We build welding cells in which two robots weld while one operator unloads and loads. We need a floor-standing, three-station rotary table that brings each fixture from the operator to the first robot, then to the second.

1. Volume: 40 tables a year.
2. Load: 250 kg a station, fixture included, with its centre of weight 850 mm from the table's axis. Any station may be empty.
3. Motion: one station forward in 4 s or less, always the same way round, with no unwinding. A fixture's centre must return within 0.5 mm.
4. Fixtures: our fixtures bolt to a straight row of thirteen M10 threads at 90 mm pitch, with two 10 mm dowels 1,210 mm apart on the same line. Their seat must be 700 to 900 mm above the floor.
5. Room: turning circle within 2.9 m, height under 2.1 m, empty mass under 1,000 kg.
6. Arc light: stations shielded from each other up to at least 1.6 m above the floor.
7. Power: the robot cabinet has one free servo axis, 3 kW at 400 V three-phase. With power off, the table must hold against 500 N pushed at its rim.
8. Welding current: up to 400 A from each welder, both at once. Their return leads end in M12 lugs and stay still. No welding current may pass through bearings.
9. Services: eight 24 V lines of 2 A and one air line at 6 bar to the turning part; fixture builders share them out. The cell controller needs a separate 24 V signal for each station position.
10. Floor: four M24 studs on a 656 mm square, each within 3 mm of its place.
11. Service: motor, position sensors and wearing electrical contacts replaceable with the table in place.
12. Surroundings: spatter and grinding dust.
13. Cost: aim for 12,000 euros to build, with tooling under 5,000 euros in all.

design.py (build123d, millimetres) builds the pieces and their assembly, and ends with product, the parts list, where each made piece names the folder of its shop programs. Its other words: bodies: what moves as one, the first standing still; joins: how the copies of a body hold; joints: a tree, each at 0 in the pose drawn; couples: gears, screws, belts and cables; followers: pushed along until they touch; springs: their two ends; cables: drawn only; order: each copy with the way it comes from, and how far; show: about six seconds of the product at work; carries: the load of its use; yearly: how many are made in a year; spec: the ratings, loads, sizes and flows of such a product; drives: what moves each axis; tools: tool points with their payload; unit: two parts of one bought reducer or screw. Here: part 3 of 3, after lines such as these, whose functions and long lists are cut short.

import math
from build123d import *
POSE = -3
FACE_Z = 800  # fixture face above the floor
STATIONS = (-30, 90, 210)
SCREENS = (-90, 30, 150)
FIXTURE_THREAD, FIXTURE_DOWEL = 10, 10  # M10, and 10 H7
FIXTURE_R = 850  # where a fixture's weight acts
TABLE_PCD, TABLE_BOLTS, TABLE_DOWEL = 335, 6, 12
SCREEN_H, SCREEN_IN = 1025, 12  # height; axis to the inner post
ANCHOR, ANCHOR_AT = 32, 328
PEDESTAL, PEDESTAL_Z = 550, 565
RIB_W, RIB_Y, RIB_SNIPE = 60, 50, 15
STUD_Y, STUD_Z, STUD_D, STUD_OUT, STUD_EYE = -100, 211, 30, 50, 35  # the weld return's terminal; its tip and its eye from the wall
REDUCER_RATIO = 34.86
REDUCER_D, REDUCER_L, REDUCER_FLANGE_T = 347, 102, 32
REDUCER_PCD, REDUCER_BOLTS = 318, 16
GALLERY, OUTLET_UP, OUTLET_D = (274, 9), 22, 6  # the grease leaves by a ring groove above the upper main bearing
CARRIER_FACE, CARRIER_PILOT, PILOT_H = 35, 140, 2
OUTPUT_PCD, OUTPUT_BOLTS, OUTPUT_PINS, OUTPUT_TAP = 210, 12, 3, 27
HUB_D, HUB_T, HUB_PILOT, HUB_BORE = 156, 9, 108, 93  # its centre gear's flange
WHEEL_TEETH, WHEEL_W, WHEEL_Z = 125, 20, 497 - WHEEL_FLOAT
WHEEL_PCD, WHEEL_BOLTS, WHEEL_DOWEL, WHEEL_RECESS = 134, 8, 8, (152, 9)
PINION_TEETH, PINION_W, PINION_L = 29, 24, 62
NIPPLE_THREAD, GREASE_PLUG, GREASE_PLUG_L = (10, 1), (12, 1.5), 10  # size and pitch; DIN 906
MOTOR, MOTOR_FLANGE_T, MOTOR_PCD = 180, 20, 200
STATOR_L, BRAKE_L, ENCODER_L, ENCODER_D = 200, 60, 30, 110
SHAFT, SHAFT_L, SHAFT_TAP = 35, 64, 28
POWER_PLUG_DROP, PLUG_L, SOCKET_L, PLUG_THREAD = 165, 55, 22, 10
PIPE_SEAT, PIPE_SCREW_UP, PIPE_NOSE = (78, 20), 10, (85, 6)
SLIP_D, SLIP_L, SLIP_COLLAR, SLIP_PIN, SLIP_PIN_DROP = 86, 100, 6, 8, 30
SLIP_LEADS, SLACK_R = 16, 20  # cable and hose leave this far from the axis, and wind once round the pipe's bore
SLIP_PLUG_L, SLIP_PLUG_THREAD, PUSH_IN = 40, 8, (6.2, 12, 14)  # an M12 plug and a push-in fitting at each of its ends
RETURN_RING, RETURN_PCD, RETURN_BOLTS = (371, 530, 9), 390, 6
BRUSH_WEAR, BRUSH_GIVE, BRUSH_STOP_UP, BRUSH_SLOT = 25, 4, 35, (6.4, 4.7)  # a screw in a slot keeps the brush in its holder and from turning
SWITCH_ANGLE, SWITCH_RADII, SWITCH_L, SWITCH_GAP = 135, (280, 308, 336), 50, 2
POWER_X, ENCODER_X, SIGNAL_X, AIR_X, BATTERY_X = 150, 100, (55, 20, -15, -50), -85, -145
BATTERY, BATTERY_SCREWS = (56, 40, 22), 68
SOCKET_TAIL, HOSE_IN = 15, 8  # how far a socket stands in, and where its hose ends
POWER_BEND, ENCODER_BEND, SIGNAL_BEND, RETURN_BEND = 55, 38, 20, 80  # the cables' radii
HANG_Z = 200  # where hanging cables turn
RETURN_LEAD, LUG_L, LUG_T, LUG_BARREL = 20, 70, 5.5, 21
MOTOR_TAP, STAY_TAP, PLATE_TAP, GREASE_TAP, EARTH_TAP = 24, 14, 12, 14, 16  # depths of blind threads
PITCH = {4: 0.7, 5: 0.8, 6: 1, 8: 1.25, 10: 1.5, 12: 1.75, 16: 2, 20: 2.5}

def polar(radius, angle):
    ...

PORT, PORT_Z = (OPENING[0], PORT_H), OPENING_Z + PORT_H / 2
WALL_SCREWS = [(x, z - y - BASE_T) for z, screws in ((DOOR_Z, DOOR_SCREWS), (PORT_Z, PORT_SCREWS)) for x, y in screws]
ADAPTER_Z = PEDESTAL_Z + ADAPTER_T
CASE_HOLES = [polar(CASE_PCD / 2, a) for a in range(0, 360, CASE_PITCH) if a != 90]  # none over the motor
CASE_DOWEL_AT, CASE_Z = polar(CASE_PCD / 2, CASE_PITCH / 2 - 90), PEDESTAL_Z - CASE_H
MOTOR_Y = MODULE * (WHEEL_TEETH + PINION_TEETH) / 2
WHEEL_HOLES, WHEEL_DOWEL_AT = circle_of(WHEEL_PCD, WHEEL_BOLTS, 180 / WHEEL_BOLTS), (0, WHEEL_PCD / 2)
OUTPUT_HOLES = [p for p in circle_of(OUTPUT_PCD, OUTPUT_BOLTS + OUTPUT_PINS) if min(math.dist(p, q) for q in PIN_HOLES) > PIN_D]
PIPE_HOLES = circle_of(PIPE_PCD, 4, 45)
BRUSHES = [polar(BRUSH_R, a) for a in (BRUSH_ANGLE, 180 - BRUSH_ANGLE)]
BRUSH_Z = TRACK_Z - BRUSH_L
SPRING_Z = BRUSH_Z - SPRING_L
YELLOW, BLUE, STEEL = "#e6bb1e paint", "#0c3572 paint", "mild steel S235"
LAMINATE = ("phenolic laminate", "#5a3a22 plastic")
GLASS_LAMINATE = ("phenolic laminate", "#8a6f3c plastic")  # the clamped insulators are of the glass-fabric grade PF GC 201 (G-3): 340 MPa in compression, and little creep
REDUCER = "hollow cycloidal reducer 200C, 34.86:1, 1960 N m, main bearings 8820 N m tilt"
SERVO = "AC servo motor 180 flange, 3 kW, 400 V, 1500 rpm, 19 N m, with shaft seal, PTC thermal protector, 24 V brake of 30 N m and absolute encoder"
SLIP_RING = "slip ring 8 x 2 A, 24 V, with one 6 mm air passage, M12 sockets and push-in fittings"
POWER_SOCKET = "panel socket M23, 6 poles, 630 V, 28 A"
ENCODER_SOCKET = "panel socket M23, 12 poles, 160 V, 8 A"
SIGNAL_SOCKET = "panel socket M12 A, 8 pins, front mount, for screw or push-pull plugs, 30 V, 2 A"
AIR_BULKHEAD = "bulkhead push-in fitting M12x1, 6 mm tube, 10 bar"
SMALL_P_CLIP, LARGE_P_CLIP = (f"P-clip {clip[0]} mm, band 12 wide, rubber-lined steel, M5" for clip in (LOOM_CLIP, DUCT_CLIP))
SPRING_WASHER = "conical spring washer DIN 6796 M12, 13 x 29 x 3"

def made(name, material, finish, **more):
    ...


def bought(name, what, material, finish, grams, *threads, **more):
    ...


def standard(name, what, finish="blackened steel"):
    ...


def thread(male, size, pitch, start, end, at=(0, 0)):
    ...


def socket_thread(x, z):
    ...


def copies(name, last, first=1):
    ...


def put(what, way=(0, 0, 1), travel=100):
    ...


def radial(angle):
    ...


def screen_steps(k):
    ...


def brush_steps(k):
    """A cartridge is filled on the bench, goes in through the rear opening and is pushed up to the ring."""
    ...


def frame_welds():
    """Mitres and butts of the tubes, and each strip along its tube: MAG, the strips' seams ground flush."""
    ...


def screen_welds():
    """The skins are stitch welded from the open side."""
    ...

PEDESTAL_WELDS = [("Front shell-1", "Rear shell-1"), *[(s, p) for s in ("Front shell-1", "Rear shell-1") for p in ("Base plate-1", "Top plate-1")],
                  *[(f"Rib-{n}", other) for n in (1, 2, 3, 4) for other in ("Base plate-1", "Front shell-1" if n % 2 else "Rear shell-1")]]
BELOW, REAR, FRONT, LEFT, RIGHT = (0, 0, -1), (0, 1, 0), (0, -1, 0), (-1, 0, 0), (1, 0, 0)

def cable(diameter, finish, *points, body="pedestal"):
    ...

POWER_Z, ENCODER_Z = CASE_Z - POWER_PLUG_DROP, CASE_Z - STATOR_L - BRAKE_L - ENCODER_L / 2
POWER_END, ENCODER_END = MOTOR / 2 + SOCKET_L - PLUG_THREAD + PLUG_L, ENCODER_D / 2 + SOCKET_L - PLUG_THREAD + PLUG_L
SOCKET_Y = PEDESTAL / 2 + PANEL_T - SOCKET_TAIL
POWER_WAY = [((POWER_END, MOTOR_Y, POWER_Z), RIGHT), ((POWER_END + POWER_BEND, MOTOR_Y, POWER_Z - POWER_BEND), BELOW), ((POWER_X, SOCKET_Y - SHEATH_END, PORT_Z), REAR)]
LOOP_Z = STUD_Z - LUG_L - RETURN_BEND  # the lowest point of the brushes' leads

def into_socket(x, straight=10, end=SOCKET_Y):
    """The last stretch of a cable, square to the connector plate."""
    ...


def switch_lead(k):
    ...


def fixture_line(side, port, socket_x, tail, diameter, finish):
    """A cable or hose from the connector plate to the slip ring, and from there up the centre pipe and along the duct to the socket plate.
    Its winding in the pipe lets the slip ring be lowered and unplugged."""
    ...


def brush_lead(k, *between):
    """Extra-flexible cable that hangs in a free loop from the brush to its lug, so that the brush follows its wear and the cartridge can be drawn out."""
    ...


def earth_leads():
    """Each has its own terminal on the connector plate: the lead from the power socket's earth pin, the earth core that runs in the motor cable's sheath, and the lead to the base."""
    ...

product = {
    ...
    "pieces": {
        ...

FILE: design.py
        **made("Insulating plate", *GLASS_LAMINATE), **made("Insulating sleeve", *GLASS_LAMINATE), **made("Dowel bush", *GLASS_LAMINATE), **made("Output flange", "steel C45", "steel"),
        **made("Return ring", "copper", "copper"), **made("Brush holder", *LAMINATE), **made("Brush spring", "stainless steel 304", "stainless steel"),
        **made("Switch bracket", "steel DC01", "zinc steel"), **made("Station flag", STEEL, "zinc steel"), **made("Hole cover", "steel DC01", "zinc steel"),
        **made("Centre plate", STEEL, YELLOW), **made("Outer beam", STEEL, YELLOW), **made("Long ring beam", STEEL, YELLOW), **made("Short ring beam", STEEL, YELLOW),
        **made("Spoke", STEEL, YELLOW), **made("Bearer", STEEL, YELLOW), **made("Gap sheet", STEEL, YELLOW),
        **made("Station strip", STEEL, "steel"), **made("Side strip", STEEL, "steel"), **made("Long ring strip", STEEL, "steel"), **made("Short ring strip", STEEL, "steel"),
        **made("Spoke strip", STEEL, "steel"), **made("Bearer strip", STEEL, "steel"),
        **made("Foot rail", STEEL, YELLOW), **made("Top rail", STEEL, YELLOW), **made("End post", STEEL, YELLOW), **made("Middle post", STEEL, YELLOW), **made("Screen skin", "steel DC01", YELLOW),
        **made("Centre tube", STEEL, YELLOW), **made("Crush sleeve", STEEL, "zinc steel"),
        **made("Data plate", "aluminium 5052-H32", "aluminium"), **made("Warning plate", "aluminium 5052-H32", "aluminium"),

        **bought("Reducer case", REDUCER, "steel", "dark grey paint", 16500,
                 {"male": False, "d": GREASE_PLUG[0], "pitch": GREASE_PLUG[1], "from": [0, REDUCER_D / 2, OUTLET_UP], "to": [0, REDUCER_D / 2 - GREASE_TAP, OUTLET_UP]}),
        **bought("Main bearing", REDUCER, "bearing steel", "ground steel", 2200),
        **bought("Reducer carrier", REDUCER, "steel", "steel", 32000, *[thread(False, 12, PITCH[12], CARRIER_FACE, CARRIER_FACE - OUTPUT_TAP, p) for p in OUTPUT_HOLES],
                 *[thread(False, 5, PITCH[5], CARRIER_FACE + PILOT_H, CARRIER_FACE + PILOT_H - PLATE_TAP, p) for p in PIPE_HOLES]),
        **bought("Reducer centre gear", REDUCER, "steel", "ground steel", 2700, *[thread(False, 8, PITCH[8], 0, HUB_T, p) for p in WHEEL_HOLES]),
        **bought("Servo stator", SERVO, "aluminium", "black paint", 14000, socket_thread(MOTOR / 2, -POWER_PLUG_DROP)),
        **bought("Servo rotor", SERVO, "steel", "steel", 6000, thread(False, 10, PITCH[10], SHAFT_L, SHAFT_L - SHAFT_TAP)),
        **bought("Servo brake", SERVO, "steel", "dark grey paint", 4000),
        **bought("Servo encoder", SERVO, "aluminium", "#a02018 paint", 500, socket_thread(ENCODER_D / 2, -ENCODER_L / 2)),
        **bought("Power plug", "cable plug M23, 6 poles, 630 V, 28 A, keyed", "brass", "nickel", 130, thread(False, 23, 1, 0, PLUG_THREAD)),
        **bought("Encoder plug", "cable plug M23, 12 poles, 160 V, 8 A, keyed", "brass", "nickel", 120, thread(False, 23, 1, 0, PLUG_THREAD)),
        **bought("Power socket", POWER_SOCKET, "brass", "nickel", 70, thread(True, 25, 1.5, 0, -SOCKET_TAIL)),
        **bought("Power socket nut", POWER_SOCKET, "brass", "nickel", 12, thread(False, 25, 1.5, 0, 5)),
        **bought("Encoder socket", ENCODER_SOCKET, "brass", "nickel", 65, thread(True, 25, 1.5, 0, -SOCKET_TAIL)),
        **bought("Encoder socket nut", ENCODER_SOCKET, "brass", "nickel", 12, thread(False, 25, 1.5, 0, 5)),
        **bought("Signal socket", SIGNAL_SOCKET, "brass", "nickel", 20, thread(True, 16, 1.5, 0, -SOCKET_TAIL)),
        **bought("Signal socket nut", SIGNAL_SOCKET, "brass", "nickel", 3, thread(False, 16, 1.5, 0, 3)),
        **bought("Air bulkhead", AIR_BULKHEAD, "brass", "nickel", 22, thread(True, 12, 1, 0, -15)),
        **bought("Air bulkhead nut", AIR_BULKHEAD, "brass", "nickel", 2, thread(False, 12, 1, 0, 4)),
        **bought("Battery box", "encoder battery box with two 3.6 V primary cells, fuse and blocking diode", "ABS", "black plastic", 70),
        **bought("Filter mat", "filter mat of knitted stainless steel wire, 360 x 240 x 10", "stainless steel 304", "stainless steel", 300),
        **bought("Slip ring rotor", SLIP_RING, "aluminium", "aluminium", 700, thread(False, 12, 1, PIPE_SEAT[1] - 1, PIPE_SEAT[1] - 3 - SLIP_PLUG_THREAD, (SLIP_LEADS, 0))),
        **bought("Slip ring stator", SLIP_RING, "aluminium", "dark grey paint", 900, thread(False, 12, 1, -SLIP_L, SLIP_PLUG_THREAD + 2 - SLIP_L, (SLIP_LEADS, 0))),
        **bought("Slip ring plug", "cable plug M12 A, 8 pins, straight, moulded, 30 V, 2 A, keyed", "brass", "black plastic", 20, thread(True, 12, 1, 0, -SLIP_PLUG_THREAD)),
        **bought("Brush", "copper-graphite weld return brush 50 x 60, 600 A, with guide slot and extra-flexible 120 mm2 lead", "copper graphite", "#5b4034 plastic", 640),
        **bought("Cable lug", "cable lug DIN 46235, 120 mm2, M12", "copper", "tin", 110),
        **bought("Earth terminal", "bare ring terminal 2.5 mm2, M4", "copper", "tin", 1.2),
        # A clip's thin band is bent open round its cable, and its loop is pushed aside for the screw.
        **bought("Loom clip band", SMALL_P_CLIP, "zinc steel", "zinc steel", 5.2, flexible=True), **bought("Loom clip liner", SMALL_P_CLIP, "rubber", "black rubber", 1),
        **bought("Duct clip band", LARGE_P_CLIP, "zinc steel", "zinc steel", 5.9, flexible=True), **bought("Duct clip liner", LARGE_P_CLIP, "rubber", "black rubber", 1.3),
        **bought("Station switch", "inductive proximity switch M12x1, 24 V, PNP, 4 mm range", "brass", "nickel", 30, thread(True, 12, 1, -1, 5 - SWITCH_L)),
        **bought("Switch nut", "sensor lock nut M12x1", "brass", "nickel", 4, thread(False, 12, 1, 0, 4)),
        **bought("Wheel bearing outer ring", "deep groove ball bearing 61820, 100 x 125 x 13", "bearing steel", "ground steel", 145),
        **bought("Wheel bearing inner ring", "deep groove ball bearing 61820, 100 x 125 x 13", "bearing steel", "ground steel", 165),
        **bought("Input bearing outer ring", "deep groove ball bearing 61910, 50 x 72 x 12", "bearing steel", "ground steel", 65),
        **bought("Input bearing inner ring", "deep groove ball bearing 61910, 50 x 72 x 12", "bearing steel", "ground steel", 70),
        **bought("Oil seal", "rotary shaft seal 90 x 110 x 12, type A, nbr", "rubber", "black rubber", 83),
        **bought("Circlip", "shaft circlip DIN 471 50 x 2, groove 47 x 2.15", "spring steel", "blackened spring steel", 10, flexible=True),
        **bought("Key", "parallel key DIN6885 A 10 x 8 x 50, steel C45", "steel C45", "bright steel", 30),
        **bought("Grease nipple", "cone grease nipple, M10x1 thread", "zinc steel", "zinc steel", 6, thread(True, *NIPPLE_THREAD, 0, -5.5)),
        **bought("Grease plug", "taper screw plug DIN906 M12x1.5, steel, hexagon socket 6", STEEL, "blackened steel", 7, thread(True, *GREASE_PLUG, 0, -GREASE_PLUG_L)),
        **bought("Tube plug", "tube end plug for 24 x 2 tube, EPDM", "rubber", "black rubber", 6),
        **bought("Flange washer", "hardened washer DIN 6340 M12, 13 x 35 x 5", "steel C45", "blackened steel", 32),
        **bought("Flange spring washer", SPRING_WASHER, "spring steel", "blackened spring steel", 12), **bought("Lug spring washer", SPRING_WASHER, "spring steel", "blackened spring steel", 12),
        **bought("Screen spring washer", "spring lock washer M10, DIN 7980, square section, 10.2 x 16 x 2.5", "spring steel", "blackened spring steel", 2),
        **bought("Flange dowel", "hardened dowel pin 12 m6 x 40, steel, ISO 8734", "hardened steel, 60 HRC", "ground steel", 35.5),
        **standard("Case O ring", "ORING 290x3.5", "black rubber"), **standard("Motor O ring", "ORING 120x3", "black rubber"), **standard("Pipe O ring", "ORING 94x2", "black rubber"),
        **standard("Earth screw", "ISO4017 M8x12", "zinc steel"), **standard("Earth washer", "ISO7089 M8", "zinc steel"),
        **standard("Cover screw", "ISO4762 M6x12"), **standard("Battery screw", "ISO4762 M4x8"), **standard("Small washer", "ISO7089 M4", "zinc steel"),
        **standard("Earth lock washer", "DIN137 M4", "zinc steel"), **standard("Earth terminal screw", "ISO4762 M4x8", "zinc steel"),
        **standard("Clip washer", "ISO7089 M5", "zinc steel"), **standard("Clip screw", "ISO7380 M5x8", "zinc steel"), **standard("Socket plate screw", "ISO4762 M4x16"),
        **standard("Stud pin", "ISO2338 6x40", "ground steel"), **standard("Bush screw", "ISO4762 M6x14"), **standard("Lug screw", "ISO4762 M12x30", "zinc steel"),
        **standard("Motor stud", "ROD M12x100", "zinc steel"), **standard("Motor nut", "ISO4032 M12", "zinc steel"), **standard("Retainer screw", "ISO4762 M6x14"),
        **standard("Adapter dowel", "ISO2338 12x40", "ground steel"), **standard("Adapter washer", "ISO7089 M16"), **standard("Adapter screw", "ISO4762 M16x55"),
        **standard("Case dowel", "ISO2338 8x24", "ground steel"), **standard("Case screw", "ISO4762 M10x55"), **standard("Reducer screw", "ISO4762 M12x45"),
        **standard("Wheel dowel", "ISO2338 8x20", "ground steel"), **standard("Wheel screw", "ISO4762 M8x20"), **standard("Motor screw", "ISO4762 M12x40"),
        **standard("Draw bolt", "ISO4762 M10x30"), **standard("Pipe screw", "ISO4762 M5x16"), **standard("Set screw", "ISO4026 M6x6"), **standard("Bracket screw", "ISO4762 M6x14"),
        **standard("Flange screw", "ISO4762 M12x45"), **standard("Holder washer", "ISO7089 M6"), **standard("Holder screw", "ISO4762 M6x25"), **standard("Brush stop screw", "ISO4026 M6x10"),
        **standard("Table dowel", "ISO2338 12x40", "ground steel"), **standard("Table washer", "ISO7089 M16"), **standard("Table screw", "ISO4762 M16x55"),
        **standard("Ring screw", "ISO4762 M6x16"), **standard("Flag screw", "ISO4762 M5x12"), **standard("Hole cover screw", "ISO4762 M5x12"),
        **standard("Screen washer", "ISO7089 M10"), **standard("Screen screw", "ISO4762 M10x50"),
    },
    "bodies": {
        "pedestal": ["Base plate-1"],
        "table": ["Reducer carrier-1", "Pipe O ring-1", "Centre pipe-1", "Socket plate-1", "Signal socket-5", "Signal socket nut-5", "Air bulkhead-2", "Air bulkhead nut-2",
                  "Slip ring rotor-1", "Slip ring plug-1", "Insulating plate-1", "Output flange-1", "Centre plate-1", "Hole cover-1", "Return ring-1", "Centre tube-1", "Tube plug-1", "Warning plate-1",
                  "Duct clip band-1", "Duct clip liner-1", "Clip washer-2", "Clip screw-2", *copies("Small washer", 8, 7),
                  *[copy for name, count in {
                      "Pipe screw": 4, "Socket plate screw": 2, "Set screw": 2, "Flange dowel": OUTPUT_PINS, "Dowel bush": OUTPUT_PINS,
                      "Insulating sleeve": OUTPUT_BOLTS, "Flange washer": OUTPUT_BOLTS, "Flange spring washer": OUTPUT_BOLTS, "Flange screw": OUTPUT_BOLTS, "Table dowel": 2,
                      "Table washer": TABLE_BOLTS, "Table screw": TABLE_BOLTS, "Ring screw": RETURN_BOLTS, "Station flag": 3, "Flag screw": 6, "Hole cover screw": 2,
                      "Long ring beam": 3, "Short ring beam": 3, "Spoke": 6, "Bearer": 3, "Outer beam": 6, "Gap sheet": 3,
                      "Long ring strip": 3, "Short ring strip": 3, "Spoke strip": 6, "Bearer strip": 3, "Station strip": 3, "Side strip": 3, "Data plate": 2,
                      "Foot rail": 3, "Top rail": 3, "End post": 6, "Middle post": 3, "Screen skin": 6, "Crush sleeve": 15,
                      "Screen washer": 15, "Screen spring washer": 15, "Screen screw": 15}.items() for copy in copies(name, count)]],
        "centre gear": ["Reducer centre gear-1", "Centre wheel-1", "Wheel dowel-1", "Wheel bearing inner ring-1", *copies("Wheel screw", WHEEL_BOLTS)],
        "rotor": ["Servo rotor-1", "Key-1", "Input gear-1", "Input bearing inner ring-1", "Circlip-1", "Gear cap-1", "Draw bolt-1"],
        "brush 1": ["Brush-1"], "brush 2": ["Brush-2"],
    },
    # Each dowel is pressed into one piece and slides in the other; mating dowel holes are drilled through one jig plate.
    # Every screw of the drive and the table is set with threadlocker. The flange screws are class 12.9 at 110 N m: 46 kN each, and 0.1 of stretch.
    "joins": [
        *[[a, b, "weld"] for a, b in PEDESTAL_WELDS + frame_welds() + screen_welds()],
        *[[a, b, "press"] for a, b in [
            ("Adapter dowel-1", "Top plate-1"), ("Adapter dowel-2", "Top plate-1"), ("Case dowel-1", "Gear case-1"), ("Wheel dowel-1", "Reducer centre gear-1"),
            ("Table dowel-1", "Output flange-1"), ("Table dowel-2", "Output flange-1"), ("Oil seal-1", "Gear case-1"), ("Stud pin-1", "Return stud-1"),
            ("Tube plug-1", "Centre tube-1"), ("Wheel bearing inner ring-1", "Reducer centre gear-1"), ("Input bearing inner ring-1", "Input gear-1")]],
        *[[piece, other, "press"] for name, other in (("Flange dowel", "Reducer carrier-1"), ("Dowel bush", "Output flange-1")) for piece in copies(name, OUTPUT_PINS)],
        ["Data plate-1", "Outer beam-1", "glue"], ["Data plate-2", "Outer beam-3", "glue"], ["Warning plate-1", "Screen skin-3", "glue"],
        ["Filter mat-1", "Service cover-1", "glue"],
    ],
    "joints": [
        {"name": "index", "type": "hinge", "on": "pedestal", "moves": "table", "at": [0, 0, ADAPTER_Z], "axis": [0, 0, 1]},
        {"name": "centre gear", "type": "hinge", "on": "pedestal", "moves": "centre gear", "at": [0, 0, WHEEL_Z], "axis": [0, 0, 1]},
        {"name": "motor", "type": "hinge", "on": "pedestal", "moves": "rotor", "at": [0, MOTOR_Y, CASE_Z], "axis": [0, 0, 1]},
        *[{"name": f"brush {k + 1}", "type": "slide", "on": "pedestal", "moves": f"brush {k + 1}", "at": [*at, BRUSH_Z], "axis": [0, 0, 1], "range": [-BRUSH_GIVE, BRUSH_WEAR]} for k, at in enumerate(BRUSHES)],
    ],
    "followers": [{"joint": f"brush {n}", "between": [f"Brush-{n}", "Return ring-1"], "toward": 1} for n in (1, 2)],
    "springs": [{"copy": f"Brush spring-{k + 1}", "from": ["pedestal", [*at, SPRING_Z]], "to": [f"brush {k + 1}", [*at, BRUSH_Z]]} for k, at in enumerate(BRUSHES)],
    "couples": [
        {"follows": "centre gear", "drive": "index", "ratio": -REDUCER_RATIO, "between": ["Reducer centre gear-1", "Reducer carrier-1"], "unit": True},
        {"follows": "motor", "drive": "centre gear", "ratio": -WHEEL_TEETH / PINION_TEETH, "between": ["Input gear-1", "Centre wheel-1"]},
    ],
    # 19 N m through 150.3:1 at 80% gives 2280 N m and 60 degrees a second; the reducer's own ratings are the lower ones,
    # and the amplifier limits the motor to 40 N m for its peak. A loaded table of 850 kg m2 needs about 830 N m to reach 48 degrees a second in a second.
    "drives": [{"joint": "index", "by": ["Servo stator-1", "Servo rotor-1"], "rated": 1960, "peak": 4900, "speed": 59, "brake": True}],
    "tools": [{"on": f"Station strip-{k + 1}", "at": [*polar(FIXTURE_R, a + POSE), FACE_Z], "payload_kg": 250} for k, a in enumerate(STATIONS)],
    "carries": [{"on": [f"Station strip-{n}", *copies("Spoke strip", 2 * n, 2 * n - 1)], "newtons": 2450} for n in (1, 2, 3)],

    # Supply, all from the robot's cabinet, whose two-channel stop circuit takes the torque off and drops the brake:
    #   400 V three-phase, 7.5 A rated and 16 A peak, from the servo amplifier, with earth: power socket, 4 x 2.5 mm2, power plug, motor.
    #   The amplifier watches the motor's current and, through the encoder cable, its thermal protector, and trips on overload.
    #   24 V, 1 A, from the amplifier's brake output: two more cores of that cable, to the brake.
    #   5 V, 0.2 A and data, from the amplifier: encoder socket, screened pairs, encoder plug. 3.6 V from the battery box keeps the turn count.
    #   24 V, 0.2 A each, to three controller inputs: signal sockets 1 to 3, three-core leads, station switches.
    #   24 V, 2 A and air at 6 bar, for the fixtures: signal socket 4 and bulkhead, slip ring, centre pipe, duct, socket plate.
    #   Weld return, 800 A: centre plate, return ring, two brushes of 600 A, two leads of 120 mm2, return stud (500 mm2 at its eye).
    #   Earth, 2.5 mm2: from the power socket to the connector plate, and from screws of their own there to the motor and the pedestal.
    #   The table is insulated from earth; it carries the weld return and 24 V only.
    "cables": [
        cable(12, "orange rubber", *POWER_WAY, *into_socket(POWER_X)),
        cable(8, "green rubber", ((ENCODER_END, MOTOR_Y, ENCODER_Z), RIGHT), ((ENCODER_END + ENCODER_BEND, MOTOR_Y, ENCODER_Z - ENCODER_BEND), BELOW),
              ((ENCODER_END + 8, MOTOR_Y + 25, PORT_Z), (-1, 1, -0.3)), *into_socket(ENCODER_X, SIGNAL_BEND)),
        cable(3, "black rubber", ((BATTERY_X, PEDESTAL / 2 - BATTERY[2], PORT_Z - 12), FRONT),
              *[((x, PEDESTAL / 2 - BATTERY[2] - ENCODER_BEND, PORT_Z - ENCODER_BEND), RIGHT) for x in (BATTERY_X + ENCODER_BEND, ENCODER_X - ENCODER_BEND)], ((ENCODER_X - 6, SOCKET_Y, PORT_Z - 6), REAR)),
        *[switch_lead(k) for k in range(3)],
        *fixture_line(1, SLIP_PLUG_L, SIGNAL_X[3], SOCKET_TAIL, 5.5, "grey rubber"), *fixture_line(-1, 0, AIR_X, HOSE_IN, 6, "blue plastic"),
        *earth_leads(),
        brush_lead(0, ((2 * RETURN_BEND, RIB_Y, HANG_Z - 20), (-0.4, -0.5, -1)), ((-RIB_Y, STUD_Y + RETURN_LEAD, LOOP_Z), LEFT)),
        brush_lead(1, ((RETURN_LEAD / 2 - BRUSHES[0][0], BRUSHES[0][1], HANG_Z), BELOW), ((-2 * RETURN_BEND - 15, 0, LOOP_Z), FRONT)),
    ],
    # Reducer, flange and centre gear each take their dowels, bushes and bearing on the press table, by themselves; the centre gear then slides into the upturned reducer.
    # The base's earth terminal goes in through the open top, on its lead. Brush cartridges, lugs and plugs follow the drive, through the rear opening.
    "order": [
        {"put": ["Base plate-1"]}, put("Front shell-1"), put("Rear shell-1"), put(copies("Rib", 4), travel=560), put("Top plate-1"),
        put(copies("Adapter dowel", 2)), put("Earth washer-1"), put("Earth screw-1"),
        {"group": "stud", "steps": [{"put": ["Stud bush-1"]}, put("Return stud-1", RIGHT, 120), put("Stud pin-1")]}, put("@stud", LEFT, 180), put(copies("Bush screw", 2), LEFT),
        *[put(name, travel=600) for name in ("Earth terminal-4", "Small washer-6", "Earth lock washer-4", "Earth terminal screw-4")],
        {"group": "reducer", "steps": [{"put": ["Reducer case-1", *copies("Main bearing", 2), "Reducer carrier-1"]}, put(copies("Flange dowel", OUTPUT_PINS))]},
        {"group": "flange", "steps": [{"put": ["Output flange-1"]}, put(copies("Dowel bush", OUTPUT_PINS)), put(copies("Table dowel", 2))]},
        {"group": "centre gear", "steps": [
            {"put": ["Reducer centre gear-1"]}, put("Wheel dowel-1", BELOW), put("Centre wheel-1", BELOW), put(copies("Wheel screw", WHEEL_BOLTS), BELOW),
            put(["Wheel bearing outer ring-1", "Wheel bearing inner ring-1"], BELOW)]},
        {"group": "pinion", "steps": [{"put": ["Input gear-1"]}, put(["Input bearing outer ring-1", "Input bearing inner ring-1"], BELOW), put("Circlip-1", BELOW)]},
        {"group": "motor", "steps": [
            {"put": ["Servo stator-1", "Servo rotor-1", "Servo brake-1", "Servo encoder-1"]}, put("Key-1", REAR), put("@pinion"), put("Gear cap-1"), put("Draw bolt-1")]},
        {"group": "case", "steps": [{"put": ["Gear case-1"]}, put(["Case dowel-1", "Case O ring-1"])]},
        {"group": "slip ring", "steps": [{"put": ["Slip ring rotor-1", "Slip ring stator-1"]}, put("Slip ring plug-1"), put("Slip ring plug-2", BELOW)]},
        {"group": "switches", "steps": [{"put": ["Switch bracket-1"]}, put(copies("Station switch", 3)), put(copies("Switch nut", 3), BELOW), put(copies("Switch nut", 6, 4))]},
        {"group": "drive", "steps": [
            {"put": ["Adapter plate-1"]}, put("Case O ring-2"), put("@reducer", travel=150), put(copies("Reducer screw", REDUCER_BOLTS)),
            put("@centre gear", BELOW, 150), put("@case", BELOW, 150), put(copies("Case screw", len(CASE_HOLES)), BELOW, 150),
            put("Pipe O ring-1"), put("Centre pipe-1", travel=220), put(copies("Pipe screw", 4)),
            put("Oil seal-1", BELOW), put("Seal retainer-1", BELOW), put(copies("Retainer screw", 2), BELOW),
            put("Insulating plate-1"), put("@flange"),
            *[put(copies(name, OUTPUT_BOLTS)) for name in ("Insulating sleeve", "Flange washer", "Flange spring washer", "Flange screw")],
            put(["Grease nipple-1", "Grease plug-1"], BELOW), put("Grease plug-2", REAR, 130),
            put("@slip ring", BELOW), put("Set screw-1", radial(0)), put("Set screw-2", radial(180)),
            put("Slip ring stay-1", FRONT), put(copies("Bracket screw", 2), BELOW),
            put(copies("Motor stud", 2), BELOW), put("Motor O ring-1", BELOW), put("@motor", BELOW, 250), put(copies("Motor nut", 2) + copies("Motor screw", 2), BELOW, 350),
            put("@switches"), put(copies("Bracket screw", 4, 3))]},
        put("@drive", travel=450), put(copies("Adapter washer", 8)), put(copies("Adapter screw", 8)),
        {"group": "frame", "steps": [
            {"put": ["Centre plate-1"]},
            *[put(names, travel=150) for names in (copies("Long ring beam", 3), copies("Short ring beam", 3), copies("Spoke", 6) + copies("Bearer", 3), copies("Outer beam", 3), copies("Outer beam", 6, 4), *copies("Gap sheet", 3))],
            *[put(names) for names in (copies("Spoke strip", 6) + copies("Bearer strip", 3), copies("Long ring strip", 3), copies("Short ring strip", 3), copies("Station strip", 3), copies("Side strip", 3))],
            put(["Hole cover-1", "Return ring-1", *copies("Station flag", 3)], BELOW), put(copies("Ring screw", RETURN_BOLTS) + copies("Flag screw", 6) + copies("Hole cover screw", 2), BELOW)]},
        put("@frame"), put(copies("Table washer", TABLE_BOLTS), travel=150), put(copies("Table screw", TABLE_BOLTS), travel=200),
        {"group": "table sockets", "steps": [
            {"put": ["Socket plate-1"]}, put(["Signal socket-5", "Air bulkhead-2"], radial(90)), put(["Signal socket nut-5", "Air bulkhead nut-2"], radial(-90))]},
        *[put(names, radial(90)) for names in ("@table sockets", copies("Small washer", 8, 7), copies("Socket plate screw", 2))],
        put(["Duct clip band-1", "Duct clip liner-1"], BELOW), put("Clip washer-2", BELOW), put("Clip screw-2", BELOW),
        *brush_steps(0), *brush_steps(1), *[put(copies(name, 2), REAR, 400) for name in ("Cable lug", "Lug spring washer", "Lug screw")],
        {"put": ["Power plug-1"], "path": [[15, 0, 0], [0, 200, 0]]}, {"put": ["Encoder plug-1"], "path": [[45, 0, 0], [0, 0, 30], [0, 200, 0]]},
        {"group": "connectors", "steps": [
            {"put": ["Connector plate-1"]}, put(["Power socket-1", "Encoder socket-1", *copies("Signal socket", 4), "Air bulkhead-1"], REAR),
            put(["Power socket nut-1", "Encoder socket nut-1", *copies("Signal socket nut", 4), "Air bulkhead nut-1"], FRONT), put(["Battery box-1", *copies("Earth terminal", 3)], FRONT),
            put(copies("Small washer", 5), FRONT), put(copies("Earth lock washer", 3), FRONT), put(copies("Battery screw", 2) + copies("Earth terminal screw", 3), FRONT),
            put(["Loom clip band-1", "Loom clip liner-1"], FRONT), put("Clip washer-1", FRONT), put("Clip screw-1", FRONT)]},
        put("@connectors", REAR), {"group": "cover", "steps": [{"put": ["Service cover-1"]}, put("Filter mat-1", FRONT)]}, put("@cover", REAR), put(copies("Cover screw", len(WALL_SCREWS)), REAR),
        *[step for k in range(3) for step in (screen_steps(k), put(f"@screen {k + 1}", radial(SCREENS[k]), 1150))],
        *[{"put": copies(name, 5 * k + 5, 5 * k + 1), "path": [[0, 0, 60], [*polar(60, a + 90 + POSE), 0], [0, 0, SCREEN_H]]}
          for k, a in enumerate(SCREENS) for name in ("Crush sleeve", "Screen washer", "Screen spring washer", "Screen screw")],
        put("Data plate-1", radial(STATIONS[0])), put("Data plate-2", radial(STATIONS[2])), put("Warning plate-1", radial(SCREENS[1] - 90)),
    ],
    "show": [{"move": {"index": 120 - POSE}, "seconds": 3.2}, {"move": {"index": 240 - POSE}, "seconds": 3.2}],
    "spec": {"grams": 900000, "volts": 400, "watts": 3000, "mates": [["Station strip-1", f"M{FIXTURE_THREAD}"], ["Return stud-1", "M12"], ["Base plate-1", f"holes {2 * ANCHOR_AT}"]]},
}
